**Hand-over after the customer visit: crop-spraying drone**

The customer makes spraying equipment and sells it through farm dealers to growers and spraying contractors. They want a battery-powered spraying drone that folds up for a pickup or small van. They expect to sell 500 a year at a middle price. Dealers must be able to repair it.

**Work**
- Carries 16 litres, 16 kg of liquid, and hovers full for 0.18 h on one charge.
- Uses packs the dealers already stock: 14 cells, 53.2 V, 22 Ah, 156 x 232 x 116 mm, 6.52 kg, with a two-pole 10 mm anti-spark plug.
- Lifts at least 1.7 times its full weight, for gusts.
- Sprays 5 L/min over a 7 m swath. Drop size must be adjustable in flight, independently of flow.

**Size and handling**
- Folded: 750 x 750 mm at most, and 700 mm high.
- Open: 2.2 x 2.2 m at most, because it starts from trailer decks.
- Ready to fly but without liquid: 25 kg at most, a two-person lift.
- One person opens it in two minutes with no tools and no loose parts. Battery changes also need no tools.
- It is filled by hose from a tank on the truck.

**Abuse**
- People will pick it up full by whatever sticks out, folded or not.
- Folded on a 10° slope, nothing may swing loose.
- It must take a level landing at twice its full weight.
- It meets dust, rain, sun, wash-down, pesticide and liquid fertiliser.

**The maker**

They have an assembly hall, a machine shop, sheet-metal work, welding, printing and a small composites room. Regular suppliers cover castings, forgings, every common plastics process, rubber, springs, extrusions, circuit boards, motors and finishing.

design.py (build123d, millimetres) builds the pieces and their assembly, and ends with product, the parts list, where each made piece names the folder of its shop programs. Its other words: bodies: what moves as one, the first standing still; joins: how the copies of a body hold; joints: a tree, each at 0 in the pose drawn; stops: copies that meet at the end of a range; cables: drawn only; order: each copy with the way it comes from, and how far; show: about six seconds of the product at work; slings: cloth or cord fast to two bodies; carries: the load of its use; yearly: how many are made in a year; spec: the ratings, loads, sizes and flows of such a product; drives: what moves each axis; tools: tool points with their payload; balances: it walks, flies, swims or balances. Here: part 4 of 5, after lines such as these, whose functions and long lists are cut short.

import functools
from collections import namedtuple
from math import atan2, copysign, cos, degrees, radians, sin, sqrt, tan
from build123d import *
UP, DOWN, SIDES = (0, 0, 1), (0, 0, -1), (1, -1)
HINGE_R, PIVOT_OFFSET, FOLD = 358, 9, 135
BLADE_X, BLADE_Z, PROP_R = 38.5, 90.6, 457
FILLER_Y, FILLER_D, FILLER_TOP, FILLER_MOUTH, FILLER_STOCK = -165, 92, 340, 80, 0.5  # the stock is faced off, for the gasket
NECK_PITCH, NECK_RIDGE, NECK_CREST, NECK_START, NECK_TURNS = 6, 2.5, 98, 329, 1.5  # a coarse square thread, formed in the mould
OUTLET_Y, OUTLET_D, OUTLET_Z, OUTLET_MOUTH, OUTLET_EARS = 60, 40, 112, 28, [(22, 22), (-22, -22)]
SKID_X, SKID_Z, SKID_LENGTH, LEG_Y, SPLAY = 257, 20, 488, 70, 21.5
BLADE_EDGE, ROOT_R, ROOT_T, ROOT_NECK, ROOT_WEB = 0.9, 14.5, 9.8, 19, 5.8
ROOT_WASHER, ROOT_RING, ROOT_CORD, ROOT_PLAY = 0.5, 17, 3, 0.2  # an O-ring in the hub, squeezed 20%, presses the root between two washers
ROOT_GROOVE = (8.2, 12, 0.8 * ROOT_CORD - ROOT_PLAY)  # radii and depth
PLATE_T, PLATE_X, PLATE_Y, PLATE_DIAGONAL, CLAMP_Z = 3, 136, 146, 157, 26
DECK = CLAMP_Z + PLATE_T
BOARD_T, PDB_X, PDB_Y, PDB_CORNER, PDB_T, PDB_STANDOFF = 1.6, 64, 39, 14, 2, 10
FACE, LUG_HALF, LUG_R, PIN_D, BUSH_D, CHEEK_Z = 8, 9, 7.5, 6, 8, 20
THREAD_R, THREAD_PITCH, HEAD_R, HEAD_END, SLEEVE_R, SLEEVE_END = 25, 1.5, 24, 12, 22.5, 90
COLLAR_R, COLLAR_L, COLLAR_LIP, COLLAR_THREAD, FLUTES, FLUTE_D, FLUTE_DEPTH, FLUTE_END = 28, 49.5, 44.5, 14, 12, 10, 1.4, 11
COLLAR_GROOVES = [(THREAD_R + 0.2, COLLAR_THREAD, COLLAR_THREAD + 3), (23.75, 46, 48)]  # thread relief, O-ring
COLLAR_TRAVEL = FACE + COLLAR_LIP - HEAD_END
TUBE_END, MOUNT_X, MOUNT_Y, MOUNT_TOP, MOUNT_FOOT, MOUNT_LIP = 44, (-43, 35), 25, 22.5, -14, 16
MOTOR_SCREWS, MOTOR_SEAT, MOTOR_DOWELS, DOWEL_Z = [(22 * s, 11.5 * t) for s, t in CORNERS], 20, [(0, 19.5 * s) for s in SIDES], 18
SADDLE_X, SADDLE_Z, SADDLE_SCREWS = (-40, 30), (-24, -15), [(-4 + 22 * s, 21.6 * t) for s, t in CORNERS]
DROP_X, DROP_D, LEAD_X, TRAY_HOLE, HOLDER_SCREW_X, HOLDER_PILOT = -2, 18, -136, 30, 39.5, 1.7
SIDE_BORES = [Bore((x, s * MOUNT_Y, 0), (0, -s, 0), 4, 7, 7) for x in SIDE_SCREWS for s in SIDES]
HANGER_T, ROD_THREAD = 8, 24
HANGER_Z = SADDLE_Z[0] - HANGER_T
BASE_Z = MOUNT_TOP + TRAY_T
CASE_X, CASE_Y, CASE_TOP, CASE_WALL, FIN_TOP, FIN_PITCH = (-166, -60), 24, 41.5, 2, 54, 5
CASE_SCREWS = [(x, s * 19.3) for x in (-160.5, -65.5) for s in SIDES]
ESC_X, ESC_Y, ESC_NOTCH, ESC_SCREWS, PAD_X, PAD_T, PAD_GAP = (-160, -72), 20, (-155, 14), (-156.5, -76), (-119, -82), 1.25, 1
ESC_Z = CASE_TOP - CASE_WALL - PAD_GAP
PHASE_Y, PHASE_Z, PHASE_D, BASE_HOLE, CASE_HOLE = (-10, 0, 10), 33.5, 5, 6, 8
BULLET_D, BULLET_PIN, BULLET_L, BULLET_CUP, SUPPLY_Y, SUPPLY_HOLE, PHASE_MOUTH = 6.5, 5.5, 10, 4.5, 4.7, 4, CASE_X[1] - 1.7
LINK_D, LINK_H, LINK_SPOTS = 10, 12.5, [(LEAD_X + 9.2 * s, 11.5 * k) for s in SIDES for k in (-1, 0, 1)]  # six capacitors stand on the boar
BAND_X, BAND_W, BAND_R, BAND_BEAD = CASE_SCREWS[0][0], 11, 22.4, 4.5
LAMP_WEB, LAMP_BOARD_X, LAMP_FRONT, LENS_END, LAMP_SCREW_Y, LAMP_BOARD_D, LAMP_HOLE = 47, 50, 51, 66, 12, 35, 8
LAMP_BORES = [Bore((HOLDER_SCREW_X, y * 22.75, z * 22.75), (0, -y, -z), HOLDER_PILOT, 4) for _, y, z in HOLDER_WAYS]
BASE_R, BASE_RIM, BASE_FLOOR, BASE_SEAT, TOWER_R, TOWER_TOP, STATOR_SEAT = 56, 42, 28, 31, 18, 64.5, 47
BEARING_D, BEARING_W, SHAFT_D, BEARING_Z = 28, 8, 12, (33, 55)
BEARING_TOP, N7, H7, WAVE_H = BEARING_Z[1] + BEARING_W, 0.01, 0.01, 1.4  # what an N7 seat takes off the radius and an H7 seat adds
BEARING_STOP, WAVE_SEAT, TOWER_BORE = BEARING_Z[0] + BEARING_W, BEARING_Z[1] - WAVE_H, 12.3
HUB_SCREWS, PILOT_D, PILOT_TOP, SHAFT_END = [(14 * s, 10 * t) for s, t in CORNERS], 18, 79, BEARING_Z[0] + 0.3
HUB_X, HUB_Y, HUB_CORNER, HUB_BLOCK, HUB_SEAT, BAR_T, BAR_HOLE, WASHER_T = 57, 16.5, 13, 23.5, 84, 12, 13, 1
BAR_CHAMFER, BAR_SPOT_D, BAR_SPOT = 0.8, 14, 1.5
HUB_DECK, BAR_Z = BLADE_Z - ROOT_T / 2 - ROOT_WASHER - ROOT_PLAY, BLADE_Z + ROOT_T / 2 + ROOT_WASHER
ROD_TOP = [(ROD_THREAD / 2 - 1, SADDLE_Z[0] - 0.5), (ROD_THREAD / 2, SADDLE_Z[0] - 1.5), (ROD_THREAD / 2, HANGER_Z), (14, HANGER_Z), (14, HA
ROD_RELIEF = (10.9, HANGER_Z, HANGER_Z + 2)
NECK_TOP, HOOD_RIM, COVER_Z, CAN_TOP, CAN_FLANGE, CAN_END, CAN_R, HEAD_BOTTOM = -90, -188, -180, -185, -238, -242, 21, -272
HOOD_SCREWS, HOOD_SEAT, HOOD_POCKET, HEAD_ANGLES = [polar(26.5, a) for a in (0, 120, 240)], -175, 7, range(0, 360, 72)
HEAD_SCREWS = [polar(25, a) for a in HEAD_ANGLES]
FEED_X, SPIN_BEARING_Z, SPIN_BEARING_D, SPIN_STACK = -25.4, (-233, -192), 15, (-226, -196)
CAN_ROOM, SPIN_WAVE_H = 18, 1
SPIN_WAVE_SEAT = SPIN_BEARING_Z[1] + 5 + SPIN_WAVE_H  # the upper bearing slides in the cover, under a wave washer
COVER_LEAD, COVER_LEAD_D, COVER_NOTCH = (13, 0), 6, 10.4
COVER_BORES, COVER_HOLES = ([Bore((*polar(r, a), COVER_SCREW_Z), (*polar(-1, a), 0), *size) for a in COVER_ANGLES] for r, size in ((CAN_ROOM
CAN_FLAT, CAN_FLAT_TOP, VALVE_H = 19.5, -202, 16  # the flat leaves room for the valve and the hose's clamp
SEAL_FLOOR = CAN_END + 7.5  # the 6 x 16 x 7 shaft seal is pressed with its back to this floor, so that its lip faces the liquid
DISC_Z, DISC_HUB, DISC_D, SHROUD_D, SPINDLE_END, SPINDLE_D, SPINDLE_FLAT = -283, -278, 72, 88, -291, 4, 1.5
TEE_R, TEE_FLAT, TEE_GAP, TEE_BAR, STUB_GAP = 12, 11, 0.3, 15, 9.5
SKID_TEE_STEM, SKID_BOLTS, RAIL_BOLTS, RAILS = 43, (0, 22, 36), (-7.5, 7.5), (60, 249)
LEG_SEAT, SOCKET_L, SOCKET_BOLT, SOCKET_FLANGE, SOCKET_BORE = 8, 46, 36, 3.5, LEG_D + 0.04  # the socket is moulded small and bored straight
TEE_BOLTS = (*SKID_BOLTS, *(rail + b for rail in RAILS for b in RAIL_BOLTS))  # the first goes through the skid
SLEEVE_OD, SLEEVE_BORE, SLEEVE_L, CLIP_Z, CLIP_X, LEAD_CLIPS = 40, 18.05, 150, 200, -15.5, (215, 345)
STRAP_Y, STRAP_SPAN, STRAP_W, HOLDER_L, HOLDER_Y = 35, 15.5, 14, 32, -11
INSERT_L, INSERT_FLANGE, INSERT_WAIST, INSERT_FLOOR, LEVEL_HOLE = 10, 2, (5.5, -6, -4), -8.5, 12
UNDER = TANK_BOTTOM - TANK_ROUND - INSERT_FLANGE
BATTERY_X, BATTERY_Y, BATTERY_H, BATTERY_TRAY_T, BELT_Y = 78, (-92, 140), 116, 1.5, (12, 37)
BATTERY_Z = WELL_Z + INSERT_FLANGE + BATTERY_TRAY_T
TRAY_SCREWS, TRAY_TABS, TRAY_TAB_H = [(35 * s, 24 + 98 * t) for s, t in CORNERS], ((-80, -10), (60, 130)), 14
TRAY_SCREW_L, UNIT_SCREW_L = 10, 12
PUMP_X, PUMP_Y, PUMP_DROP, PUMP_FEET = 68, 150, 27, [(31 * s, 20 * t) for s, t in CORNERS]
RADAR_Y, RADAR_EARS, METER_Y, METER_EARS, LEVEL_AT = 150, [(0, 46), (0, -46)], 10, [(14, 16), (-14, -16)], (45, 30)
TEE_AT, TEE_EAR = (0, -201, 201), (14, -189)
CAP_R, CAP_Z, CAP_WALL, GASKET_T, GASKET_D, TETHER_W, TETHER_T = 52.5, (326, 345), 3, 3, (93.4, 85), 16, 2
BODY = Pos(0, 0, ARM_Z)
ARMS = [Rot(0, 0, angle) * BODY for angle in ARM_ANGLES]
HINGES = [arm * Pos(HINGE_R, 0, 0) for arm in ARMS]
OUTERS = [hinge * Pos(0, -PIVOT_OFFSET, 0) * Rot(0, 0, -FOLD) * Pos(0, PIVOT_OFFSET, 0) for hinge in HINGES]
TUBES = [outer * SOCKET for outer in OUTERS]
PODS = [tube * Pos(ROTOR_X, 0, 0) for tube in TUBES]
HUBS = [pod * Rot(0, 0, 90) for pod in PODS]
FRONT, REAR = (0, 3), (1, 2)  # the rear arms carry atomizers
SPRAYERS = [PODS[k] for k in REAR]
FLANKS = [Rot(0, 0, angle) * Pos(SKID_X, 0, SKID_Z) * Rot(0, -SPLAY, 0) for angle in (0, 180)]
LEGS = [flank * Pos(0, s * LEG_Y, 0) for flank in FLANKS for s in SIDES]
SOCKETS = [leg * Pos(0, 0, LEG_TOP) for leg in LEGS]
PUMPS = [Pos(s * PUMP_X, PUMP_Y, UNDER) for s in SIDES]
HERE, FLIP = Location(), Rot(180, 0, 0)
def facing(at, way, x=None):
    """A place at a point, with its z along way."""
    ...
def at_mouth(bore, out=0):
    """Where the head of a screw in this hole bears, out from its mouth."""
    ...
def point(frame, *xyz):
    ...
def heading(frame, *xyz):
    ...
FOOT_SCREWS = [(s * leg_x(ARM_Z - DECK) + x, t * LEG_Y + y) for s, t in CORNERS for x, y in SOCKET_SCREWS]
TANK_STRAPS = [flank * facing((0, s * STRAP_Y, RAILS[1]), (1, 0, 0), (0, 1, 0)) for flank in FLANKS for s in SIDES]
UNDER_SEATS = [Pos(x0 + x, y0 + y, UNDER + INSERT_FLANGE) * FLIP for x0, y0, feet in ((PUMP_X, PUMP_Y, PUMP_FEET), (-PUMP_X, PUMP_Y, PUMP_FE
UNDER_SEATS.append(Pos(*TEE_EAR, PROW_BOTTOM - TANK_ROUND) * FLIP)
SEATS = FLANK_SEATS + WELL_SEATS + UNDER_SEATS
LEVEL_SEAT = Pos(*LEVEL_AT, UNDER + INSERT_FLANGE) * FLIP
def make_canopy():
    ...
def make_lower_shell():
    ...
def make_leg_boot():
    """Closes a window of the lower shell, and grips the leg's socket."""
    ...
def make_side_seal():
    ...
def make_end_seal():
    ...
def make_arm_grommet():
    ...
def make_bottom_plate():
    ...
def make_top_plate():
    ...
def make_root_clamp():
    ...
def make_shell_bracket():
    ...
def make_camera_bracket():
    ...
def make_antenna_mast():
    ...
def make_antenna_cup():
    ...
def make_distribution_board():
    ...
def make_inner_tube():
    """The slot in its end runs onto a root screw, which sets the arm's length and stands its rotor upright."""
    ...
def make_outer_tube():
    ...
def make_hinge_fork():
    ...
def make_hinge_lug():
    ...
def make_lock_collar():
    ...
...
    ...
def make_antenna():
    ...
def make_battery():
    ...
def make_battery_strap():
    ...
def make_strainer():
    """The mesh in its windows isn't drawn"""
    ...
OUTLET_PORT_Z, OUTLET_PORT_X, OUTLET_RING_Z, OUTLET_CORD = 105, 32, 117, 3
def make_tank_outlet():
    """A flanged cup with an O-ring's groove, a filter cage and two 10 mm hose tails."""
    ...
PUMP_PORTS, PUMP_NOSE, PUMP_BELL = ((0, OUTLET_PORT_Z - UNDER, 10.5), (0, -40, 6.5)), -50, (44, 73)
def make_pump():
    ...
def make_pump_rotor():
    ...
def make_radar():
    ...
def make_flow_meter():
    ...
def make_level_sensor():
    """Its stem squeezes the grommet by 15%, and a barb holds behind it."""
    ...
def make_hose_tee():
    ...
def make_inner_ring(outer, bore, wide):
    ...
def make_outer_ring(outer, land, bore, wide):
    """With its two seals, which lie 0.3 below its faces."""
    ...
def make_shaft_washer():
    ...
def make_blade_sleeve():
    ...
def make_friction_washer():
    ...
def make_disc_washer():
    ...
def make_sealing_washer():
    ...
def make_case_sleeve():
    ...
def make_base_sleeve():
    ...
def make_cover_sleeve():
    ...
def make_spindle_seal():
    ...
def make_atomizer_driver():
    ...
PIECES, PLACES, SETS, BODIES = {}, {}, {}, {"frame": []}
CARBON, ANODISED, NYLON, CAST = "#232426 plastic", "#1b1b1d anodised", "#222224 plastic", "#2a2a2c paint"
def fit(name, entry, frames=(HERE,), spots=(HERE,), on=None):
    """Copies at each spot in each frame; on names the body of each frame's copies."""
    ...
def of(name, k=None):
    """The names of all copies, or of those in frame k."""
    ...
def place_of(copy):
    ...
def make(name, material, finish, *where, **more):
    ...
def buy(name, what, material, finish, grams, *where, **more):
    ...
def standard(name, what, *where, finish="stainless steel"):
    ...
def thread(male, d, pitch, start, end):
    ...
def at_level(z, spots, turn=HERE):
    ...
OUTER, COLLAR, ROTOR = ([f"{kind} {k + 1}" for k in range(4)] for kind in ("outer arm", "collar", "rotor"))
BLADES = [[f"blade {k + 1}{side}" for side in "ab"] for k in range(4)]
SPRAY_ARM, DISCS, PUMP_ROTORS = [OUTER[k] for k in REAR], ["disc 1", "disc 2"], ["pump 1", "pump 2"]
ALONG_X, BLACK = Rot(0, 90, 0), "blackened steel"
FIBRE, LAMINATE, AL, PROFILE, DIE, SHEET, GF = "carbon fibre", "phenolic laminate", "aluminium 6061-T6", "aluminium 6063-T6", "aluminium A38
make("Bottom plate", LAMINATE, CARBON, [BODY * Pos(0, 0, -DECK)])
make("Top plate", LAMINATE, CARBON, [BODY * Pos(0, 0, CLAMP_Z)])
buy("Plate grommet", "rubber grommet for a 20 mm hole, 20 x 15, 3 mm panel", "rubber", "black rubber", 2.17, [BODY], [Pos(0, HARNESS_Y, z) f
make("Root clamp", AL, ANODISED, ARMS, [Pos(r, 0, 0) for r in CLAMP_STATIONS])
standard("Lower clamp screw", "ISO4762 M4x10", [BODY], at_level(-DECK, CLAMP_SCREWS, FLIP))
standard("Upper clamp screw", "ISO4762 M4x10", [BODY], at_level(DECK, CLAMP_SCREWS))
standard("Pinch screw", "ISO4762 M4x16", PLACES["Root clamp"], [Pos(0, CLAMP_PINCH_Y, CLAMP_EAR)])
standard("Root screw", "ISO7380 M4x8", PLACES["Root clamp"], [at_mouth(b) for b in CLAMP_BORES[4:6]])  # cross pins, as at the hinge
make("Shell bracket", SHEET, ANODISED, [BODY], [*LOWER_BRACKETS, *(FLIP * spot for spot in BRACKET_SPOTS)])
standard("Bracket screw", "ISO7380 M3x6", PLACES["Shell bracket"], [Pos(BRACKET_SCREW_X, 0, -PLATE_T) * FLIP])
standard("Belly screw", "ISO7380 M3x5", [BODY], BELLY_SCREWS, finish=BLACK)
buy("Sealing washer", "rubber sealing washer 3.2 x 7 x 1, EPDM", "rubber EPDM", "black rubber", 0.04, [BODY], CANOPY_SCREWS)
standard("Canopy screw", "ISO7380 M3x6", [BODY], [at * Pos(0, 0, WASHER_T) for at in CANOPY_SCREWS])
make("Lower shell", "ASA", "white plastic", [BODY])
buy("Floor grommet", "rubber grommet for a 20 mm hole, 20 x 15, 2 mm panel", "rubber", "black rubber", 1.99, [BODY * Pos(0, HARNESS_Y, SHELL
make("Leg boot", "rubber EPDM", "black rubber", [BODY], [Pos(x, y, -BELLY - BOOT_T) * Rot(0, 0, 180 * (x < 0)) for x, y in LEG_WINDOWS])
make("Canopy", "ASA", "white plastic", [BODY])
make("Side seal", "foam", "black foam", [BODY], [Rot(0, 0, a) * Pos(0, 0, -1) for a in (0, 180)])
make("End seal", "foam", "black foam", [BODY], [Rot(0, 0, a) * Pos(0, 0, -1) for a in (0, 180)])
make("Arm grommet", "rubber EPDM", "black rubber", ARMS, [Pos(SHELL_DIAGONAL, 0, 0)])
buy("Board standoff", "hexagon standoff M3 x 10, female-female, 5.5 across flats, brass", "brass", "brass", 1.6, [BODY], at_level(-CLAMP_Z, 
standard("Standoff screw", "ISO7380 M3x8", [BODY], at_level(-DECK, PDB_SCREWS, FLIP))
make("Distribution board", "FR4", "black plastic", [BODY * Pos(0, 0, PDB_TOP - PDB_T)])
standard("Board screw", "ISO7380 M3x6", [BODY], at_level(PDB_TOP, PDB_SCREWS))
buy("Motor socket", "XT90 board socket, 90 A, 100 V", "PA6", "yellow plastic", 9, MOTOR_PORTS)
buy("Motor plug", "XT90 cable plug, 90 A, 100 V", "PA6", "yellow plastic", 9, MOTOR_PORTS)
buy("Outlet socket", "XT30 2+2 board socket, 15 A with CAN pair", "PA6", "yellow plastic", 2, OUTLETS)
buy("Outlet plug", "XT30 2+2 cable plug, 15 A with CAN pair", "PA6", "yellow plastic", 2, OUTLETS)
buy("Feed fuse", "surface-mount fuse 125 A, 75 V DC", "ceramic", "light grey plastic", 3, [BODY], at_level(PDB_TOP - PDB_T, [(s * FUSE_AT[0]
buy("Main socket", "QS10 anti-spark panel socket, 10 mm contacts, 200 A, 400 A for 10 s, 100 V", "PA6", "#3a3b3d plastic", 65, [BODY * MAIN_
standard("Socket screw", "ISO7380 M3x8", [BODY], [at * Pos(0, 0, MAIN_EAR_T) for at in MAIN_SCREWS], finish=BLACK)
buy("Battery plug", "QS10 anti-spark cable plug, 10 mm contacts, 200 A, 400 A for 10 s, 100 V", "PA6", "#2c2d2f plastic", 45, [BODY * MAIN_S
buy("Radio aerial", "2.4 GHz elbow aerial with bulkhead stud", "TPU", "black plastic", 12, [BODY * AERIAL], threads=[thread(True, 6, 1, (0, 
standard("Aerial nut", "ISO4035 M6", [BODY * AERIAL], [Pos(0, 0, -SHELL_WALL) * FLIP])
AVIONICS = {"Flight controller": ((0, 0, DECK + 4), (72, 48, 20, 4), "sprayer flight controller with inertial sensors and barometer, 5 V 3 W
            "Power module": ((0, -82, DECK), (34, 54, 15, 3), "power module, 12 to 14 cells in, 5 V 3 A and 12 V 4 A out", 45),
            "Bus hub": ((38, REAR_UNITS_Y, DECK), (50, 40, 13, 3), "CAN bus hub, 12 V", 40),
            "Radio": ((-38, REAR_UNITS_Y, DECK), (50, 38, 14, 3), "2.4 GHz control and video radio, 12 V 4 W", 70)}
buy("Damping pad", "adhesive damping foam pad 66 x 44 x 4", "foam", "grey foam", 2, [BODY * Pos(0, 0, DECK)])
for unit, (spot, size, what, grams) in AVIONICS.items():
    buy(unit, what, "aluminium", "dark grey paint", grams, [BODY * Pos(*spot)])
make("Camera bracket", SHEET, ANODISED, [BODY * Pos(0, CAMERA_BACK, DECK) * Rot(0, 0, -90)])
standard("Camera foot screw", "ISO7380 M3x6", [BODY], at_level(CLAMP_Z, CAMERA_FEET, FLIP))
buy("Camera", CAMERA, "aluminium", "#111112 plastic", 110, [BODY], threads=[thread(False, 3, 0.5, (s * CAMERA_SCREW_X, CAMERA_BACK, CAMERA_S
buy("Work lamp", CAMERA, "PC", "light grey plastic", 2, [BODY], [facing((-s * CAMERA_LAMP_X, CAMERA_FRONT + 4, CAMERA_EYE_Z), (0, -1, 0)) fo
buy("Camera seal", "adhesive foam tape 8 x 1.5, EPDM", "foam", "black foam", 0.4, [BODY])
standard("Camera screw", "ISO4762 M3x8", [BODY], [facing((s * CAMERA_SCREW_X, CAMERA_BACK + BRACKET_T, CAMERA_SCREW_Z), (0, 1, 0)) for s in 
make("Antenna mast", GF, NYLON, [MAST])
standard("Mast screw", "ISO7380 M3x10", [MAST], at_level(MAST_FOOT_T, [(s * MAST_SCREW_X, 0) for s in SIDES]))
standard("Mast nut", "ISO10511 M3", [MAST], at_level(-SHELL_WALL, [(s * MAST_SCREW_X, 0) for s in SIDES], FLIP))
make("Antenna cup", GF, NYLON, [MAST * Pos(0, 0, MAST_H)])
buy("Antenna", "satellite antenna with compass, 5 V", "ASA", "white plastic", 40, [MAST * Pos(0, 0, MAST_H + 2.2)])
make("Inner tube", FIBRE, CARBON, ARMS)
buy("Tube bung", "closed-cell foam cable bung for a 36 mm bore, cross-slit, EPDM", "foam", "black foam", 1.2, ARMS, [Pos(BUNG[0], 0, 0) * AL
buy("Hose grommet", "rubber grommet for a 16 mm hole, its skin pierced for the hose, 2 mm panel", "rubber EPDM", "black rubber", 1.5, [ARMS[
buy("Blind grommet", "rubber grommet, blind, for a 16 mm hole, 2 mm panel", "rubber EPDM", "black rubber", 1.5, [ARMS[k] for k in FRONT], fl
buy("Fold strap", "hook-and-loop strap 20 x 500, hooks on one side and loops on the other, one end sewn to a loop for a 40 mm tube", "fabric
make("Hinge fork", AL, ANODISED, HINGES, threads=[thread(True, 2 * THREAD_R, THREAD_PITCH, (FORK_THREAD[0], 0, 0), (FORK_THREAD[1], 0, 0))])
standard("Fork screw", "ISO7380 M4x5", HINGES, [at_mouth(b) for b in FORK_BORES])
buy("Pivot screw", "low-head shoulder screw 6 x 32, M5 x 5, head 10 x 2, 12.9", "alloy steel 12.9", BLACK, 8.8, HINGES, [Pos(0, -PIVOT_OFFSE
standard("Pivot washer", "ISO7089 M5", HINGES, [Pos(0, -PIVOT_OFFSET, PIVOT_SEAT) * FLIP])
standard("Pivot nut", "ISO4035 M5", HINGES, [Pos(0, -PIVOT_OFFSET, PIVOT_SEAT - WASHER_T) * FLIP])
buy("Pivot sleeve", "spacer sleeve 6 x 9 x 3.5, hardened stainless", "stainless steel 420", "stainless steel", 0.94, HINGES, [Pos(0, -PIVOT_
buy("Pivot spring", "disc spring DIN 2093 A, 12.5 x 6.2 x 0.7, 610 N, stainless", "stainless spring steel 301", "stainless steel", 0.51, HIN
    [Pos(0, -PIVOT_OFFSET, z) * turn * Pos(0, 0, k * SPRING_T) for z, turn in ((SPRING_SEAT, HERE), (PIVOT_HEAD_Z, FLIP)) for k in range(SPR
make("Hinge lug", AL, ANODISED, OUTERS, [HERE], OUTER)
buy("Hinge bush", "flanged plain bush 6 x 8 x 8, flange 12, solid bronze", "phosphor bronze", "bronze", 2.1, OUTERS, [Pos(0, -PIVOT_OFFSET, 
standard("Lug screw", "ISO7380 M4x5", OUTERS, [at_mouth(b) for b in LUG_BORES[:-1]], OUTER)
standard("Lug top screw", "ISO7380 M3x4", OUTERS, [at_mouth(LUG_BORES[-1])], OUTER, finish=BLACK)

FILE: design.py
make("Lock collar", AL, ANODISED, OUTERS, [Pos(FACE, 0, 0)], COLLAR, threads=[thread(False, 2 * THREAD_R, THREAD_PITCH, (0, 0, 0), (COLLAR_THREAD, 0, 0))])
standard("Collar O-ring", "ORING 45x1.5", OUTERS, [Pos(FACE + sum(COLLAR_GROOVES[1][1:]) / 2, 0, 0) * ALONG_X], COLLAR, finish="black rubber")
make("Outer tube", FIBRE, CARBON, TUBES, [HERE], OUTER)

# Pods
make("Pod mount", PROFILE, ANODISED, PODS, [HERE], OUTER)

standard("Side screw", "ISO7380 M4x8", PODS, [at_mouth(b) for b in SIDE_BORES], OUTER)
standard("Motor dowel", "ISO2338 3x10", PODS, at_level(DOWEL_Z, MOTOR_DOWELS), OUTER)
make("Pod saddle", PROFILE, ANODISED, PODS, [HERE], OUTER)
make("Nozzle hanger", AL, ANODISED, PODS, [Pos(0, 0, HANGER_Z)], OUTER, threads=[thread(False, ROD_THREAD, 1.5, (0, 0, 0), (0, 0, HANGER_T))])
standard("Saddle screw", "ISO4762 M3x25", PODS, at_level(HANGER_Z, SADDLE_SCREWS, FLIP), OUTER, finish=BLACK)
buy("Hanger plug", "nylon blanking plug M24 x 1.5, with seal", "PA6", NYLON, 3, [PODS[k] for k in FRONT], [Pos(0, 0, HANGER_Z)], [OUTER[k] for k in FRONT], threads=[thread(True, ROD_THREAD, 1.5, (0, 0, 0), (0, 0, 7))])
make("Controller plate", SHEET, ANODISED, PODS, [Pos(0, 0, MOUNT_TOP)], OUTER)
buy("Lead grommet", "rubber grommet for a 30 mm hole, 30 x 24, 2 mm panel", "rubber", "black rubber", 4.22, PODS, [Pos(LEAD_X, 0, BASE_Z)], OUTER, flexible=True)
# After its test the controller is potted up to its sockets; the resin isn't drawn
make("Controller case", DIE, CAST, PODS, [HERE], OUTER)
buy("Case sleeve", "silicone lead sleeve 6.3 x 8.1 x 5", "silicone", "black rubber", 0.1, PODS, [Pos(CASE_X[1] - 2, y, PHASE_Z) * ALONG_X for y in PHASE_Y], OUTER)
make("Thermal pad", "silicone", "grey rubber", PODS, [Pos(0, 0, ESC_Z + (PAD_GAP - PAD_T) / 2)], OUTER)
make("Controller board", "FR4", "green plastic", PODS, [Pos(0, 0, ESC_Z) * FLIP], OUTER)
buy("Link capacitor", "polymer hybrid capacitor 100 uF 80 V, surface mount, 10 x 12.5, 12 milliohm, 4.7 A ripple at 125 C", "aluminium", "aluminium", 1.6, PODS, at_level(ESC_Z, LINK_SPOTS), OUTER)
BULLET, PHASES = "gold-plated 5.5 mm bullet {}, 120 A", [Pos(PHASE_MOUTH, y, PHASE_Z) * ALONG_X for y in PHASE_Y]
buy("Phase socket", BULLET.format("socket"), "brass", "brass", 1.3, PODS, PHASES, OUTER)
buy("Phase plug", BULLET.format("plug"), "brass", "brass", 1.7, PODS, PHASES, OUTER)
make("Plug holder", "PBT-GF30 V0", NYLON, PODS, [HERE], OUTER)
standard("Controller screw", "ISO7380 M3x6", PODS, at_level(ESC_Z - BOARD_T, [(x, 0) for x in ESC_SCREWS], FLIP), OUTER)
make("Controller band", GF, NYLON, PODS, [Pos(BAND_X, 0, 0)], OUTER)
standard("Band screw", "ISO7380 M3x25", PODS, at_level(CASE_TOP, CASE_SCREWS[:2]), OUTER, finish=BLACK)
standard("Case screw", "ISO7380 M3x25", PODS, at_level(CASE_TOP, CASE_SCREWS[2:]), OUTER, finish=BLACK)
standard("Case nut", "ISO10511 M3", PODS, at_level(MOUNT_TOP, CASE_SCREWS[2:], FLIP), OUTER, finish=BLACK)
make("Lamp holder", "PC", NYLON, PODS, [HERE], OUTER)  # the lens is bonded on, so the lamp is changed as a whole
buy("Lamp grommet", "rubber grommet for an 8 mm hole, its skin pierced for two leads, 2 mm panel", "rubber EPDM", "black rubber", 0.4, PODS, [Pos(LAMP_WEB, 0, 0) * ALONG_X], OUTER, flexible=True)
standard("Holder screw", "TAPPING 2.2x6.5", PODS, [at_mouth(b) for b in LAMP_BORES], OUTER, finish=BLACK)  # bites in both holder and tube, 4.7 long in all
LAMP = facing((LAMP_BOARD_X, 0, 0), (1, 0, 0), (0, 1, 0))
make("Lamp board", "FR4", "white plastic", PODS, [LAMP], OUTER)
standard("Lamp screw", "TAPPING 2.2x6.5", PODS, [LAMP * Pos(s * LAMP_SCREW_Y, 0, BOARD_T) for s in SIDES], OUTER)
make("Lamp lens", "PC", "clear", PODS, [HERE], OUTER)

# Motors
MOTOR = "frameless outer-rotor motor 100 x 15, 36 slots, 42 poles, 100 rpm/V, 14 cells, 100 A peak"
make("Motor base", DIE, CAST, PODS, [HERE], OUTER)
buy("Base sleeve", "silicone lead sleeve 5.1 x 6.1 x 3", "silicone", "black rubber", 0.03, PODS, [Pos(1.6 - sqrt(BASE_R**2 - y**2), y, PHASE_Z) * ALONG_X for y in PHASE_Y], OUTER)
standard("Motor screw", "ISO7380 M4x12", PODS, at_level(MOTOR_SEAT, MOTOR_SCREWS, FLIP), OUTER)
buy("Stator core", MOTOR, "laminated silicon steel", "steel", 330, PODS, [HERE], OUTER)
buy("Stator winding", MOTOR, "copper, varnished", "copper", 190, PODS, [HERE], OUTER)
standard("Bearing outer ring", "BEARING 6001", PODS, [Pos(0, 0, z) for z in BEARING_Z], OUTER, finish="steel")
standard("Bearing inner ring", "BEARING 6001", PODS, [Pos(0, 0, z) for z in BEARING_Z], ROTOR, finish="steel")
buy("Circlip", "bore circlip DIN 472 28 x 1.2, groove 29.4 x 1.3", "spring steel", BLACK, 1.8, PODS, [Pos(0, 0, BEARING_Z[0] - 1.2)], OUTER, flexible=True)
buy("Wave washer", "wave spring washer for bearing 6001, 27.6 x 23 x 0.3, 40 N", "spring steel", "steel", 0.431, PODS, [Pos(0, 0, WAVE_SEAT)], OUTER, flexible=True)
make("Bearing spacer", AL, "aluminium", PODS, [HERE], ROTOR)
make("Bell cap", DIE, CAST, HUBS, [HERE], ROTOR)
buy("Magnet ring", MOTOR, "steel ring with neodymium magnets", "#1b1b1d paint", 220, PODS, [HERE], ROTOR)
make("Rotor shaft", "stainless steel 420", "stainless steel", PODS, [HERE], ROTOR)
buy("Shaft washer", "washer 6.4 x 16 x 1.6, stainless", "stainless steel", "stainless steel", 2, PODS, [Pos(0, 0, BEARING_Z[0]) * FLIP], ROTOR)
standard("Shaft screw", "ISO7380 M6x12", PODS, [Pos(0, 0, BEARING_Z[0] - 1.6) * FLIP], ROTOR)  # turns with its washer and the inner rings, so no drag undoes it

# Propellers: the front right and rear left turn clockwise
ROOTS = [Pos(s * BLADE_X, 0, BLADE_Z) * Rot(0, 0, 90) for s in SIDES]
make("Propeller hub", AL, ANODISED, HUBS, [HERE], ROTOR)
standard("Hub screw", "ISO4762 M4x16", HUBS, at_level(HUB_SEAT, HUB_SCREWS), ROTOR)
buy("Blade sleeve", "spacer sleeve 8.1 x 12 x 11, hardened stainless", "stainless steel 420", "stainless steel", 5.3, HUBS, [root * Pos(0, 0, HUB_DECK - BLADE_Z) for root in ROOTS], ROTOR)
buy("Friction washer", "PTFE washer 12.2 x 28 x 0.5", "PTFE", "dark grey plastic", 0.55, HUBS, [root * Pos(0, 0, z) for z in (-ROOT_T / 2 - ROOT_WASHER, ROOT_T / 2) for root in ROOTS], ROTOR)
for hand, arms in (("Blade CW", (0, 2)), ("Blade CCW", (1, 3))):
    make(hand, GF, "#38383a plastic", [HUBS[k] * root for k in arms for root in ROOTS], [HERE], [body for k in arms for body in BLADES[k]])
standard("Blade O-ring", "ORING 17x3", HUBS, [root * Pos(0, 0, HUB_DECK + (ROOT_PLAY - ROOT_GROOVE[2]) / 2 - BLADE_Z) for root in ROOTS], ROTOR, finish="black rubber")
make("Hub bar", AL, ANODISED, HUBS, [HERE], ROTOR)
# The blade bolts are tightened to 15 N m: 10.4 kN, or 173 MPa on the 60 mm2 of each seat of a sleeve. The seats yield at 24 N m.
standard("Blade bolt", "ISO4762 M8x30", HUBS, at_level(BAR_Z + BAR_T - BAR_SPOT, [(s * BLADE_X, 0) for s in SIDES]), ROTOR, finish=BLACK)

# Atomizers
SPINNER, GREY = "frameless brushless motor 36 x 30, 300 rpm/V, 14 cells, 10 A peak", "#333335 plastic"
make("Atomizer rod", AL, ANODISED, SPRAYERS, [HERE], SPRAY_ARM, threads=[thread(True, ROD_THREAD, 1.5, (0, 0, ROD_TOP[0][1]), (0, 0, ROD_RELIEF[2]))])
make("Atomizer hood", GF, GREY, SPRAYERS, [HERE], SPRAY_ARM)
standard("Rod screw", "ISO7380 M3x6", SPRAYERS, [at_mouth(ROD_SCREW)], SPRAY_ARM, finish=BLACK)
make("Atomizer cover", AL, ANODISED, SPRAYERS, [HERE], SPRAY_ARM)
standard("Cover screw", "ISO7380 M3x8", SPRAYERS, [at_mouth(b) for b in COVER_HOLES], SPRAY_ARM, finish=BLACK)
buy("Cover sleeve", "silicone lead sleeve 4.7 x 6.1 x 13", "silicone", "black rubber", 0.15, SPRAYERS, [Pos(*COVER_LEAD)], SPRAY_ARM)
standard("Hood screw", "ISO4762 M3x10", SPRAYERS, at_level(HOOD_SEAT, HOOD_SCREWS), SPRAY_ARM, finish=BLACK)
buy("Atomizer driver", "potted field-oriented motor driver, 14 cells, 10 A, CAN", "epoxy", "black plastic", 25, SPRAYERS, [Pos(-1, 0, COVER_Z)], SPRAY_ARM)
make("Atomizer can", AL, ANODISED, SPRAYERS, [HERE], SPRAY_ARM)
buy("Atomizer stator", SPINNER, "laminated steel and copper, potted", "copper", 130, SPRAYERS, [HERE], SPRAY_ARM)
buy("Atomizer rotor", SPINNER, "neodymium magnets", "nickel", 34, SPRAYERS, [HERE], DISCS)
standard("Spindle outer ring", "BEARING 696", SPRAYERS, [Pos(0, 0, z) for z in SPIN_BEARING_Z], SPRAY_ARM, finish="steel")
standard("Spindle inner ring", "BEARING 696", SPRAYERS, [Pos(0, 0, z) for z in SPIN_BEARING_Z], DISCS, finish="steel")
buy("Spindle wave washer", "wave spring washer for bearing 696, 14.6 x 12 x 0.2, 15 N", "spring steel", "steel", 0.09, SPRAYERS, [Pos(0, 0, SPIN_WAVE_SEAT - SPIN_WAVE_H)], SPRAY_ARM, flexible=True)
buy("Spindle seal", "rotary shaft seal 6 x 16 x 7, type A, fkm, stainless spring", "rubber", "black rubber", 2.7, SPRAYERS, [Pos(0, 0, SEAL_FLOOR) * FLIP], SPRAY_ARM)
make("Atomizer spindle", "stainless steel 420", "stainless steel", SPRAYERS, [HERE], DISCS)
buy("Drip valve", "anti-drip check valve M5, opens at 0.3 bar, stainless with FKM seat", "stainless steel", "stainless steel", 6, SPRAYERS, [Pos(FEED_X, 0, CAN_FLANGE)], SPRAY_ARM,
    threads=[thread(True, 5, 0.8, (0, 0, 0), (0, 0, -4)), thread(False, 5, 0.8, (0, 0, VALVE_H), (0, 0, VALVE_H - 5.5))])
buy("Hose barb", "hose tail M5 for 8 x 5 hose, stainless", "stainless steel", "stainless steel", 2, SPRAYERS, [Pos(FEED_X, 0, CAN_FLANGE + VALVE_H)], SPRAY_ARM, threads=[thread(True, 5, 0.8, (0, 0, 0), (0, 0, -4))])
make("Feed head", GF, GREY, SPRAYERS, [HERE], SPRAY_ARM)
standard("Head screw", "TAPPING 2.9x13", SPRAYERS, at_level(CAN_FLANGE, HEAD_SCREWS), SPRAY_ARM, finish=BLACK)
make("Atomizer shroud", GF, GREY, SPRAYERS, [HERE], SPRAY_ARM)
make("Atomizer disc", "acetal (POM)", GREY, SPRAYERS, [HERE], DISCS)
buy("Disc washer", "large washer ISO7093 M4, 12 x 1, stainless", "stainless steel 316", "stainless steel", 0.77, SPRAYERS, [Pos(0, 0, z) for z in (DISC_HUB, DISC_Z - WASHER_T)], DISCS)
standard("Disc nut", "ISO10511 M4", SPRAYERS, [Pos(0, 0, DISC_Z - WASHER_T) * FLIP], DISCS)

# Landing gear
make("Leg socket", GF, NYLON, SOCKETS)
standard("Foot screw", "ISO7380 M4x12", [BODY], at_level(-DECK - SOCKET_FLANGE, FOOT_SCREWS, FLIP))
standard("Foot nut", "ISO10511 M4", [BODY], at_level(-CLAMP_Z, FOOT_SCREWS))
make("Leg", FIBRE, CARBON, LEGS)
SOCKET_WIDE = 12 + (SOCKET_L - SOCKET_BOLT + 2) / (SOCKET_L + 10)
standard("Leg bolt", "ISO7380 M3x30", SOCKETS, [facing((0, SOCKET_WIDE + 0.02, -SOCKET_BOLT), (0, 1, 0))], finish=BLACK)
standard("Leg nut", "ISO10511 M3", SOCKETS, [facing((0, -SOCKET_WIDE - 0.02, -SOCKET_BOLT), (0, -1, 0))], finish=BLACK)
buy("Hose clip", "nylon clip for 18 mm tube and 8 mm hose", "PA6", NYLON, 1.5, LEGS, [Pos(0, 0, CLIP_Z)], flexible=True)
CROSSWISE, REAR_LEGS = Rot(0, 0, 90), (0, 3)
buy("Lead clip", "nylon clip for 18 mm tube, with an open eye for an 8 mm bundle along it", "PA6", NYLON, 1.6, [LEGS[k] * Rot(0, 0, -90 * s) for k, s in zip(REAR_LEGS, SIDES)], [Pos(0, 0, z) for z in LEAD_CLIPS], flexible=True)
make("Rail", LAMINATE, CARBON, FLANKS, [Pos(0, 0, z) * CROSSWISE for z in RAILS])
make("Rail holder", GF, NYLON, [Pos(0, HOLDER_Y, 0) * flank for flank in FLANKS], [Pos(0, 0, RAILS[1]) * Rot(0, SPLAY, 0) * Rot(90, 0, 0) * Pos(0, 0, -HOLDER_L / 2)])
make("Rail tee half", GF, NYLON, FLANKS, [facing((0, t * LEG_Y, z), (s, 0, 0), (0, 0, s * t)) for s in SIDES for z in RAILS for t in SIDES])
make("Skid", FIBRE, CARBON, FLANKS, [CROSSWISE])
make("Skid tee half", GF, NYLON, FLANKS, [facing((0, t * LEG_Y, 0), (s, 0, 0), (0, s, 0)) for s in SIDES for t in SIDES])
standard("Tee bolt", "ISO7380 M3x25", LEGS, [facing((TEE_FLAT, 0, z), (1, 0, 0)) for z in TEE_BOLTS])
standard("Tee nut", "ISO4032 M3", LEGS, [facing((-TEE_FLAT, 0, z), (-1, 0, 0)) for z in TEE_BOLTS])
SKID_ENDS = [facing((0, s * SKID_LENGTH / 2, 0), (0, s, 0)) for s in SIDES]
make("Skid sleeve", "foam", "#48484a foam", FLANKS, [end * Pos(0, 0, 2.5 - SLEEVE_L) for end in SKID_ENDS])
buy("Skid plug", "round tube plug for 18 x 1.5 tube", "LDPE", "black plastic", 1.5, FLANKS, SKID_ENDS)

# Tank, battery and spray circuit
FILLER = Pos(0, FILLER_Y, 0)
make("Tank", "HDPE", "#e6e6e4 plastic")
buy("Tank insert", "blind heat-set insert M4, 7 x 10, flanged, with opposed knurls, brass", "brass", "brass", 3.3, [HERE], SEATS, threads=[thread(False, 4, 0.7, (0, 0, INSERT_FLANGE), (0, 0, INSERT_FLOOR))])
make("Tank clamp half", GF, NYLON, TANK_STRAPS, [HERE, FLIP])
standard("Tank screw", "ISO4762 M4x35", TANK_STRAPS, at_level(STRAP_H, [(0, s * STRAP_SPAN) for s in SIDES]), finish=BLACK)
buy("Strainer", "filler basket strainer 80, 30 mesh", "PP", "white plastic", 16, [FILLER * Pos(0, 0, FILLER_TOP)])
make("Cap gasket", "foam", "black foam", [FILLER * Pos(0, 0, CAP_Z[1] - CAP_WALL - GASKET_T)], [HERE], ["cap"])
make("Filler cap", "PP", "#141415 plastic", [FILLER], [HERE], ["cap"])
buy("Vent valve", "snap-in duckbill valve for a 4 mm hole, FKM", "rubber FKM", "black rubber", 0.3, [FILLER * Pos(0, 0, CAP_Z[1])], [HERE], ["cap"])
make("Cap tether", "rubber EPDM", "black rubber", [FILLER * Pos(0, 0, CAP_Z[0] - TETHER_T)])
buy("Tank outlet", "flanged tank outlet for a 40 mm neck, with 50 mesh filter and two 12 mm hose tails", "PP", "black plastic", 30, [Pos(0, OUTLET_Y, 0)])
fit("Outlet O-ring", {"bought": "ORING 40x3", "material": "rubber FKM", "finish": "black rubber"}, [Pos(0, OUTLET_Y, OUTLET_RING_Z)])
buy("Level grommet", "top-hat sealing grommet for a 12 mm hole, bore 8, FKM", "rubber FKM", "black rubber", 1.5, [LEVEL_SEAT], flexible=True)
buy("Level sensor", "sealed push-in empty-tank switch, 5 V", "PP", "white plastic", 10, [LEVEL_SEAT])
PUMP = "brushless motor with diaphragm pump head and built-in controller, 14 cells, 60 W, 5 L/min, 3.5 bar"
buy("Pump", PUMP, "PA6 and aluminium", "black plastic", 300, PUMPS)
buy("Pump rotor", PUMP, "steel and magnets", "dark grey paint", 88, PUMPS, [HERE], PUMP_ROTORS)
buy("Ground radar", "24 GHz terrain radar, 12 V 2 W, CAN", "PC", "dark grey plastic", 95, [Pos(0, RADAR_Y, UNDER)])
buy("Flow meter", "pulse flow meter 0.2 to 10 L/min, two inlets, 5 V", "acetal", "black plastic", 35, [Pos(0, METER_Y, UNDER)])
buy("Hose tee", "push-in tee for 8 mm hose, with screw ear", "acetal", "black plastic", 14, [Pos(*TEE_AT)])
FLANGED = "flanged button head screw M4 x {}, ISO 7380-2, stainless"
buy("Unit screw", FLANGED.format(UNIT_SCREW_L), "stainless steel", "stainless steel", 1.8, [HERE], [seat * Pos(0, 0, INSERT_FLANGE + 3) for seat in UNDER_SEATS], threads=[thread(True, 4, 0.7, (0, 0, 0), (0, 0, -UNIT_SCREW_L))])
make("Battery tray", SHEET, ANODISED, [Pos(0, 0, BATTERY_Z - BATTERY_TRAY_T)])
buy("Tray screw", FLANGED.format(TRAY_SCREW_L), "stainless steel", "stainless steel", 1.6, [HERE], at_level(BATTERY_Z, TRAY_SCREWS), threads=[thread(True, 4, 0.7, (0, 0, 0), (0, 0, -TRAY_SCREW_L))])
buy("Battery", "lithium battery pack in a hard case, 14 cells, 53.2 V 22 Ah, with fuse, protection board and thermistor", "cells in a PC case", "#1f1f21 plastic", 6520, [Pos(0, 0, BATTERY_Z)])
buy("Battery strap", "hook-and-loop strap 25 x 650", "fabric", "black fabric", 18, [Pos(0, 0, BATTERY_Z)])


def copies(name, shape):
    return [place * shape for place in PLACES[name]]


def fasteners(name):
    return copies(name, make_fastener(PIECES[name]["bought"]))


if __name__ == "__main__":
    assembly = Compound(children=[
        *copies("Bottom plate", make_bottom_plate()),  # Bottom plate
        *copies("Top plate", make_top_plate()),  # Top plate
        *copies("Plate grommet", make_plate_grommet()),  # Plate grommet
        *copies("Root clamp", make_root_clamp()),  # Root clamp
        *fasteners("Lower clamp screw"),  # Lower clamp screw
        *fasteners("Upper clamp screw"),  # Upper clamp screw
        *fasteners("Pinch screw"),  # Pinch screw
        *fasteners("Root screw"),  # Root screw
        *copies("Shell bracket", make_shell_bracket()),  # Shell bracket
        *fasteners("Bracket screw"),  # Bracket screw
        *fasteners("Belly screw"),  # Belly screw
        *copies("Sealing washer", make_sealing_washer()),  # Sealing washer
        *fasteners("Canopy screw"),  # Canopy screw
        *copies("Lower shell", make_lower_shell()),  # Lower shell
        *copies("Floor grommet", make_floor_grommet()),  # Floor grommet
        *copies("Leg boot", make_leg_boot()),  # Leg boot
        *copies("Canopy", make_canopy()),  # Canopy
        *copies("Side seal", make_side_seal()),  # Side seal
        *copies("End seal", make_end_seal()),  # End seal
        *copies("Arm grommet", make_arm_grommet()),  # Arm grommet
        *copies("Board standoff", make_standoff()),  # Board standoff
        *fasteners("Standoff screw"),  # Standoff screw
        *copies("Distribution board", make_distribution_board()),  # Distribution board
        *fasteners("Board screw"),  # Board screw
        *copies("Motor socket", make_motor_socket()),  # Motor socket
        *copies("Motor plug", make_motor_plug()),  # Motor plug
        *copies("Outlet socket", make_outlet_socket()),  # Outlet socket
        *copies("Outlet plug", make_outlet_plug()),  # Outlet plug
        *copies("Feed fuse", make_feed_fuse()),  # Feed fuse
        *copies("Main socket", make_main_socket()),  # Main socket
        *fasteners("Socket screw"),  # Socket screw
        *copies("Battery plug", make_battery_plug()),  # Battery plug
        *copies("Radio aerial", make_radio_aerial()),  # Radio aerial
        *fasteners("Aerial nut"),  # Aerial nut
        *copies("Damping pad", make_damping_pad()),  # Damping pad
        *copies("Flight controller", module(*AVIONICS["Flight controller"][1])),  # Flight controller
        *copies("Power module", module(*AVIONICS["Power module"][1])),  # Power module
        *copies("Bus hub", module(*AVIONICS["Bus hub"][1])),  # Bus hub
        *copies("Radio", module(*AVIONICS["Radio"][1])),  # Radio
        *copies("Camera bracket", make_camera_bracket()),  # Camera bracket
        *fasteners("Camera foot screw"),  # Camera foot screw
        *copies("Camera", make_camera()),  # Camera
        *copies("Work lamp", make_work_lamp()),  # Work lamp
        *copies("Camera seal", make_camera_seal()),  # Camera seal
        *fasteners("Camera screw"),  # Camera screw
        *copies("Antenna mast", make_antenna_mast()),  # Antenna mast
        *fasteners("Mast screw"),  # Mast screw
        *fasteners("Mast nut"),  # Mast nut
        *copies("Antenna cup", make_antenna_cup()),  # Antenna cup
        *copies("Antenna", make_antenna()),  # Antenna
        *copies("Inner tube", make_inner_tube()),  # Inner tube
        *copies("Tube bung", make_tube_bung()),  # Tube bung
        *copies("Hose grommet", make_hose_grommet()),  # Hose grommet
        *copies("Blind grommet", make_blind_grommet()),  # Blind grommet
        *copies("Fold strap", make_fold_strap()),  # Fold strap
        *copies("Hinge fork", make_hinge_fork()),  # Hinge fork
        *fasteners("Fork screw"),  # Fork screw
        *copies("Pivot screw", make_pivot_screw()),  # Pivot screw
        *copies("Pivot washer", make_pivot_washer()),  # Pivot washer
        *fasteners("Pivot nut"),  # Pivot nut
        *copies("Pivot sleeve", make_pivot_sleeve()),  # Pivot sleeve
        *copies("Pivot spring", make_disc_spring()),  # Pivot spring
        *copies("Hinge lug", make_hinge_lug()),  # Hinge lug
        *copies("Hinge bush", make_hinge_bush()),  # Hinge bush
        *fasteners("Lug screw"),  # Lug screw
        *fasteners("Lug top screw"),  # Lug top screw
        *copies("Lock collar", make_lock_collar()),  # Lock collar
        *copies("Collar O-ring", o_ring(2 * SLEEVE_R, 1.5)),  # Collar O-ring
        *copies("Outer tube", make_outer_tube()),  # Outer tube
        *copies("Pod mount", make_pod_mount()),  # Pod mount
        *fasteners("Side screw"),  # Side screw
        *copies("Motor dowel", make_motor_dowel()),  # Motor dowel
        *copies("Pod saddle", make_pod_saddle()),  # Pod saddle
        *copies("Nozzle hanger", make_nozzle_hanger()),  # Nozzle hanger
        *fasteners("Saddle screw"),  # Saddle screw
        *copies("Hanger plug", make_hanger_plug()),  # Hanger plug
        *copies("Controller plate", make_controller_plate()),  # Controller plate
        *copies("Lead grommet", make_lead_grommet()),  # Lead grommet
        *copies("Controller case", make_controller_case()),  # Controller case
        *copies("Case sleeve", make_case_sleeve()),  # Case sleeve
        *copies("Thermal pad", make_thermal_pad()),  # Thermal pad
        *copies("Controller board", make_controller_board()),  # Controller board
        *copies("Link capacitor", make_link_capacitor()),  # Link capacitor
        *copies("Phase socket", make_bullet_socket()),  # Phase socket
        *copies("Phase plug", make_bullet_plug()),  # Phase plug
        *copies("Plug holder", make_plug_holder()),  # Plug holder
        *fasteners("Controller screw"),  # Controller screw
        *copies("Controller band", make_controller_band()),  # Controller band
        *fasteners("Band screw"),  # Band screw
        *fasteners("Case screw"),  # Case screw
        *fasteners("Case nut"),  # Case nut
        *copies("Lamp holder", make_lamp_holder()),  # Lamp holder
        *copies("Lamp grommet", make_lamp_grommet()),  # Lamp grommet

        *fasteners("Holder screw"),  # Holder screw
        *copies("Lamp board", make_lamp_board()),  # Lamp board
        *fasteners("Lamp screw"),  # Lamp screw
        *copies("Lamp lens", make_lamp_lens()),  # Lamp lens
        *copies("Motor base", make_motor_base()),  # Motor base
        *copies("Base sleeve", make_base_sleeve()),  # Base sleeve
        *fasteners("Motor screw"),  # Motor screw
        *copies("Stator core", make_stator_core()),  # Stator core
        *copies("Stator winding", make_stator_winding()),  # Stator winding
        *copies("Bearing outer ring", make_outer_ring(BEARING_D, 23, 17.2, BEARING_W)),  # Bearing outer ring
        *copies("Bearing inner ring", make_inner_ring(17.1, SHAFT_D, BEARING_W)),  # Bearing inner ring
        *copies("Circlip", make_circlip()),  # Circlip
        *copies("Wave washer", wave_washer(27.6, 23, 0.3, WAVE_H)),  # Wave washer
        *copies("Bearing spacer", make_bearing_spacer()),  # Bearing spacer
        *copies("Bell cap", make_bell_cap()),  # Bell cap
        *copies("Magnet ring", make_magnet_ring()),  # Magnet ring
        *copies("Rotor shaft", make_rotor_shaft()),  # Rotor shaft
        *copies("Shaft washer", make_shaft_washer()),  # Shaft washer
        *fasteners("Shaft screw"),  # Shaft screw
        *copies("Propeller hub", make_propeller_hub()),  # Propeller hub
        *fasteners("Hub screw"),  # Hub screw
        *copies("Blade sleeve", make_blade_sleeve()),  # Blade sleeve
        *copies("Friction washer", make_friction_washer()),  # Friction washer
        *copies("Blade CW", make_blade_cw()),  # Blade CW
        *copies("Blade CCW", make_blade_ccw()),  # Blade CCW
        *copies("Blade O-ring", o_ring(ROOT_RING, ROOT_CORD)),  # Blade O-ring
        *copies("Hub bar", make_hub_bar()),  # Hub bar
        *fasteners("Blade bolt"),  # Blade bolt
        *copies("Atomizer rod", make_atomizer_rod()),  # Atomizer rod
        *copies("Atomizer hood", make_atomizer_hood()),  # Atomizer hood
        *fasteners("Rod screw"),  # Rod screw
        *copies("Atomizer cover", make_atomizer_cover()),  # Atomizer cover
        *fasteners("Cover screw"),  # Cover screw
        *copies("Cover sleeve", make_cover_sleeve()),  # Cover sleeve
        *fasteners("Hood screw"),  # Hood screw
        *copies("Atomizer driver", make_atomizer_driver()),  # Atomizer driver
        *copies("Atomizer can", make_atomizer_can()),  # Atomizer can
        *copies("Atomizer stator", make_atomizer_stator()),  # Atomizer stator
        *copies("Atomizer rotor", make_atomizer_rotor()),  # Atomizer rotor
        *copies("Spindle outer ring", make_outer_ring(SPIN_BEARING_D, 12, 9, 5)),  # Spindle outer ring
        *copies("Spindle inner ring", make_inner_ring(8.9, 6, 5)),  # Spindle inner ring
        *copies("Spindle wave washer", wave_washer(14.6, 12, 0.2, SPIN_WAVE_H)),  # Spindle wave washer
        *copies("Spindle seal", make_spindle_seal()),  # Spindle seal
        *copies("Atomizer spindle", make_atomizer_spindle()),  # Atomizer spindle
        *copies("Drip valve", make_drip_valve()),  # Drip valve
        *copies("Hose barb", make_hose_barb()),  # Hose barb
        *copies("Feed head", make_feed_head()),  # Feed head
        *fasteners("Head screw"),  # Head screw
        *copies("Atomizer shroud", make_atomizer_shroud()),  # Atomizer shroud
        *copies("Atomizer disc", make_atomizer_disc()),  # Atomizer disc
        *copies("Disc washer", make_disc_washer()),  # Disc washer
        *fasteners("Disc nut"),  # Disc nut
        *copies("Leg socket", make_leg_socket()),  # Leg socket
        *fasteners("Foot screw"),  # Foot screw
        *fasteners("Foot nut"),  # Foot nut
        *copies("Leg", make_leg()),  # Leg
        *fasteners("Leg bolt"),  # Leg bolt
        *fasteners("Leg nut"),  # Leg nut
        *copies("Hose clip", make_hose_clip()),  # Hose clip
        *copies("Lead clip", make_lead_clip()),  # Lead clip
        *copies("Rail", make_rail()),  # Rail
        *copies("Rail holder", make_rail_holder()),  # Rail holder
        *copies("Rail tee half", make_rail_tee_half()),  # Rail tee half
        *copies("Skid", make_skid()),  # Skid
        *copies("Skid tee half", make_skid_tee_half()),  # Skid tee half
        *fasteners("Tee bolt"),  # Tee bolt
        *fasteners("Tee nut"),  # Tee nut
        *copies("Skid sleeve", make_skid_sleeve()),  # Skid sleeve
        *copies("Skid plug", make_skid_plug()),  # Skid plug
        *copies("Tank", make_tank()),  # Tank
        *copies("Tank insert", make_tank_insert()),  # Tank insert
        *copies("Tank clamp half", make_tank_clamp_half()),  # Tank clamp half
        *fasteners("Tank screw"),  # Tank screw
        *copies("Strainer", make_strainer()),  # Strainer
        *copies("Cap gasket", make_cap_gasket()),  # Cap gasket
        *copies("Filler cap", make_filler_cap()),  # Filler cap
        *copies("Vent valve", make_vent_valve()),  # Vent valve
        *copies("Cap tether", make_cap_tether()),  # Cap tether
        *copies("Tank outlet", make_tank_outlet()),  # Tank outlet
        *copies("Outlet O-ring", o_ring(OUTLET_D, OUTLET_CORD)),  # Outlet O-ring
        *copies("Level grommet", make_level_grommet()),  # Level grommet
        *copies("Level sensor", make_level_sensor()),  # Level sensor
        *copies("Pump", make_pump()),  # Pump
        *copies("Pump rotor", make_pump_rotor()),  # Pump rotor
        *copies("Ground radar", make_radar()),  # Ground radar
        *copies("Flow meter", make_flow_meter()),  # Flow meter
        *copies("Hose tee", make_hose_tee()),  # Hose tee
        *copies("Unit screw", make_flange_screw(UNIT_SCREW_L)),  # Unit screw
        *copies("Battery tray", make_battery_tray()),  # Battery tray
        *copies("Tray screw", make_flange_screw(TRAY_SCREW_L)),  # Tray screw
        *copies("Battery", make_battery()),  # Battery
        *copies("Battery strap", make_battery_strap()),  # Battery strap
    ])


# ======== Joints and drives
def hinge(name, on, frame, spot=(0, 0, 0), axis=UP, **more):
    return {"name": name, "type": "hinge", "on": on, "moves": name, "at": point(frame, *spot), "axis": heading(frame, *axis), **more}


def blade_copies(k):
    return [BODIES[body][0] for body in BLADES[k]]


BLADE_PLAY = 1.7  # past square, where the root meets the hub's block
FOLDS = [f"fold {k + 1}" for k in range(4)]
SPREAD = dict.fromkeys(FOLDS, FOLD)
STRAIGHT = {body: -90 * s for pair in BLADES for body, s in zip(pair, SIDES)}
SENSE = (-1, 1, -1, 1)
JOINTS, STOPS = [], []
for k in range(4):
    fork, lug, collar, hub = (of(name, k)[0] for name in ("Hinge fork", "Hinge lug", "Lock collar", "Propeller hub"))
    JOINTS += [hinge(FOLDS[k], "frame", HINGES[k], (0, -PIVOT_OFFSET, 0), moves=OUTER[k], range=[0, FOLD], holds_by=[of("Hinge bush", k)[0], *of("Pivot sleeve", k)]),
               hinge(COLLAR[k], OUTER[k], OUTERS[k], axis=(-1, 0, 0), type="turn-slide", range=[0, COLLAR_TRAVEL], after={FOLDS[k]: FOLD}, holds_by=[*of("Collar O-ring", k), lug]),
               hinge(ROTOR[k], OUTER[k], PODS[k], (0, 0, BLADE_Z), after={**SPREAD, **STRAIGHT})]
    STOPS += [{"joint": FOLDS[k], "at": 0, "between": [collar, fork]}, {"joint": FOLDS[k], "at": FOLD, "between": [lug, fork]},
              {"joint": f"{COLLAR[k]}.slide", "at": 0, "between": [collar, of("Lug screw", k)[2]]}, {"joint": f"{COLLAR[k]}.slide", "at": COLLAR_TRAVEL, "between": [collar, lug]}]
    for body, copy, washer, s in zip(BLADES[k], blade_copies(k), of("Friction washer", k), SIDES):
        ends = sorted((s * BLADE_PLAY, -s * (180 + BLADE_PLAY)))
        JOINTS.append(hinge(body, ROTOR[k], HUBS[k], (s * BLADE_X, 0, BLADE_Z), range=ends, after=SPREAD, holds_by=[copy, washer]))
        STOPS += [{"joint": body, "at": end, "between": [copy, hub]} for end in ends]
JOINTS += [hinge(body, arm, frame, (0, 0, DISC_Z)) for body, arm, frame in zip(DISCS, SPRAY_ARM, SPRAYERS)]
JOINTS += [hinge(body, "frame", frame, (0, PUMP_BELL[0], -PUMP_DROP), (0, 1, 0)) for body, frame in zip(PUMP_ROTORS, PUMPS)]
JOINTS.append(hinge("cap", "frame", FILLER, (0, 0, FILLER_TOP), type="screw", pitch=NECK_PITCH, range=[0, 360 * (FILLER_TOP - CAP_Z[0]) / NECK_PITCH], comes_out=True,
                    holds_by=["Cap gasket-1", "Tank-1"]))

# The speeds are those without load.
DRIVES = [{"joint": body, "by": [*of(fixed, k), *of(moving, k)], "rated": rated, "peak": peak, "speed": 6 * rpm}
          for bodies, fixed, moving, rated, peak, rpm in ((ROTOR, "Stator core", "Magnet ring", 4.5, 9.5, 5320), (DISCS, "Atomizer stator", "Atomizer rotor", 0.15, 0.3, 14000), (PUMP_ROTORS, "Pump", "Pump rotor", 0.16, 0.3, 3000))
          for k, body in enumerate(bodies)]


# ======== Joins
def joined(how, name, to):
    """Each copy of name with the nearest copy of to; to may be a list of copies."""
    others = of(to) if isinstance(to, str) else to
    return [[copy, min(others, key=lambda other: (place_of(other).position - place_of(copy).position).length), how] for copy in of(name)]


def paired(how, name, to):
    """Each copy of name with the copies of to in the same frame."""
    return [[a, b, how] for k in range(SETS[name]) for a in of(name, k) for b in of(to, k)]


def all_of(match, how, *pairs):
    return [join for name, to in pairs for join in match(how, name, to)]


JOINS = [
    *all_of(joined, "glue", ("Side seal", "Lower shell"), ("End seal", "Lower shell"), ("Camera seal", "Camera"), ("Damping pad", "Top plate"), ("Flight controller", "Damping pad"),
            ("Power module", "Top plate"), ("Bus hub", "Top plate"), ("Radio", "Top plate"), ("Antenna", "Antenna cup"), ("Leg boot", "Lower shell")),
    *all_of(paired, "glue", ("Thermal pad", "Controller case"), ("Atomizer driver", "Atomizer cover"), ("Fold strap", "Inner tube")),
    # Bonded for good
    *all_of(joined, "glue", ("Antenna cup", "Antenna mast"), ("Rail holder", "Rail"), ("Rail tee half", "Rail"), ("Skid sleeve", "Skid")),
    *all_of(paired, "glue", ("Inner tube", "Hinge fork"), ("Outer tube", "Hinge lug"), ("Lamp lens", "Lamp holder"), ("Stator core", "Motor base"), ("Magnet ring", "Bell cap"),
            ("Atomizer stator", "Atomizer can"), ("Atomizer rotor", "Atomizer spindle"), ("Atomizer shroud", "Feed head"), ("Phase plug", "Plug holder")),
    *all_of(paired, "press", ("Hinge bush", "Hinge lug"), ("Motor dowel", "Pod mount"), ("Tube bung", "Inner tube"), ("Bearing inner ring", "Rotor shaft"), ("Rotor shaft", "Bell cap"), ("Spindle inner ring", "Atomizer spindle"),
            ("Spindle seal", "Atomizer can"), ("Case sleeve", "Controller case"), ("Base sleeve", "Motor base"), ("Cover sleeve", "Atomizer cover"), ("Cap gasket", "Filler cap"), ("Outlet O-ring", "Tank outlet")),
    *all_of(paired, "press", ("Motor plug", "Motor socket"), ("Outlet plug", "Outlet socket"), ("Battery plug", "Main socket"), ("Skid plug", "Skid"), ("Cap tether", "Tank")),
    *([a, b, "press"] for one, other in (("Phase plug", "Phase socket"), ("Phase socket", "Case sleeve")) for a, b in zip(of(one), of(other))),
    *all_of(paired, "snap", ("Lead grommet", "Controller plate"), ("Floor grommet", "Lower shell"), ("Lamp grommet", "Lamp holder"), ("Level grommet", "Tank"), ("Level sensor", "Level grommet"), ("Vent valve", "Filler cap")),
    *([copy, plate, "snap"] for copy, plate in zip(of("Plate grommet"), of("Bottom plate") + of("Top plate"))),
    *([copy, *of("Inner tube", k), "snap"] for copy, k in zip(of("Blind grommet") + of("Hose grommet"), FRONT + REAR)),
    *([copy, "Tank-1", "press"] for copy in of("Tank insert")),
    *([of(ring_, k)[0], *of(seat, k), "press"] for ring_, seat in (("Bearing outer ring", "Motor base"), ("Spindle outer ring", "Atomizer can")) for k in range(SETS[seat])),  # the lower bearings
    *joined("solder", "Motor socket", "Distribution board"), *joined("solder", "Feed fuse", "Distribution board"), *joined("solder", "Outlet socket", "Distribution board"), *paired("solder", "Link capacitor", "Controller board"),
    *paired("clamp", "Root clamp", "Inner tube"), *joined("clamp", "Tank clamp half", "Rail")[::2],  # one join for each pair of halves
    *paired("clamp", "Hose clip", "Leg"), *joined("clamp", "Lead clip", [of("Leg")[k] for k in REAR_LEGS]), *paired("rests", "Strainer", "Tank"),
    *paired("tie", "Battery strap", "Battery"), *paired("tie", "Battery strap", "Battery tray"),  # closed by hook and loop
]


# ======== Order of assembly
def put(names, way=UP, travel=60, frame=HERE, **more):
    return {"put": list(names), "from": heading(frame, *way), "travel": travel, **more}


def driven(names, travel=40, sign=1):
    """Screws, nuts and plugs, each along its own axis; parallel ones go in together."""
    ways = {}
    for copy in names:
        ways.setdefault(tuple(round(v, 6) + 0 for v in heading(place_of(copy), 0, 0, sign)), []).append(copy)
    return [put(same, way, travel) for way, same in ways.items()]


def by_path(names, frame, *moves):
    return {"put": list(names), "path": [tuple(Vector(point(frame, *move)) - frame.position) for move in moves]}


def group(name, first, *steps):
    return {"group": name, "steps": [{"put": list(first)}, *steps]}


def bearing(kind, k, i):
    return [of(f"{kind} {ring_} ring", k)[i] for ring_ in ("outer", "inner")]


OUT, INWARD = (1, 0, 0), (-1, 0, 0)


def inner_arm_steps(k):
    """The tube is pushed in until its slot ends on the first root screw."""
    arm, screws = ARMS[k], of("Root screw", 2 * k) + of("Root screw", 2 * k + 1)
    side = dict(zip(FRONT + REAR, of("Blind grommet") + of("Hose grommet")))[k]
    return [group(f"inner arm {k + 1}", of("Hinge fork", k), put(of("Inner tube", k), INWARD, frame=arm), put(of("Fold strap", k), INWARD, 200, arm), *driven(of("Fork screw", k)), put([side], (0, 1, 0), 15, arm),
                  put(of("Tube bung", k), INWARD, 40, arm), put(of("Arm grommet", k), INWARD, 120, arm)),
            *driven(screws[:1]), put([f"@inner arm {k + 1}"], OUT, 130, arm), *driven(screws[1:])]
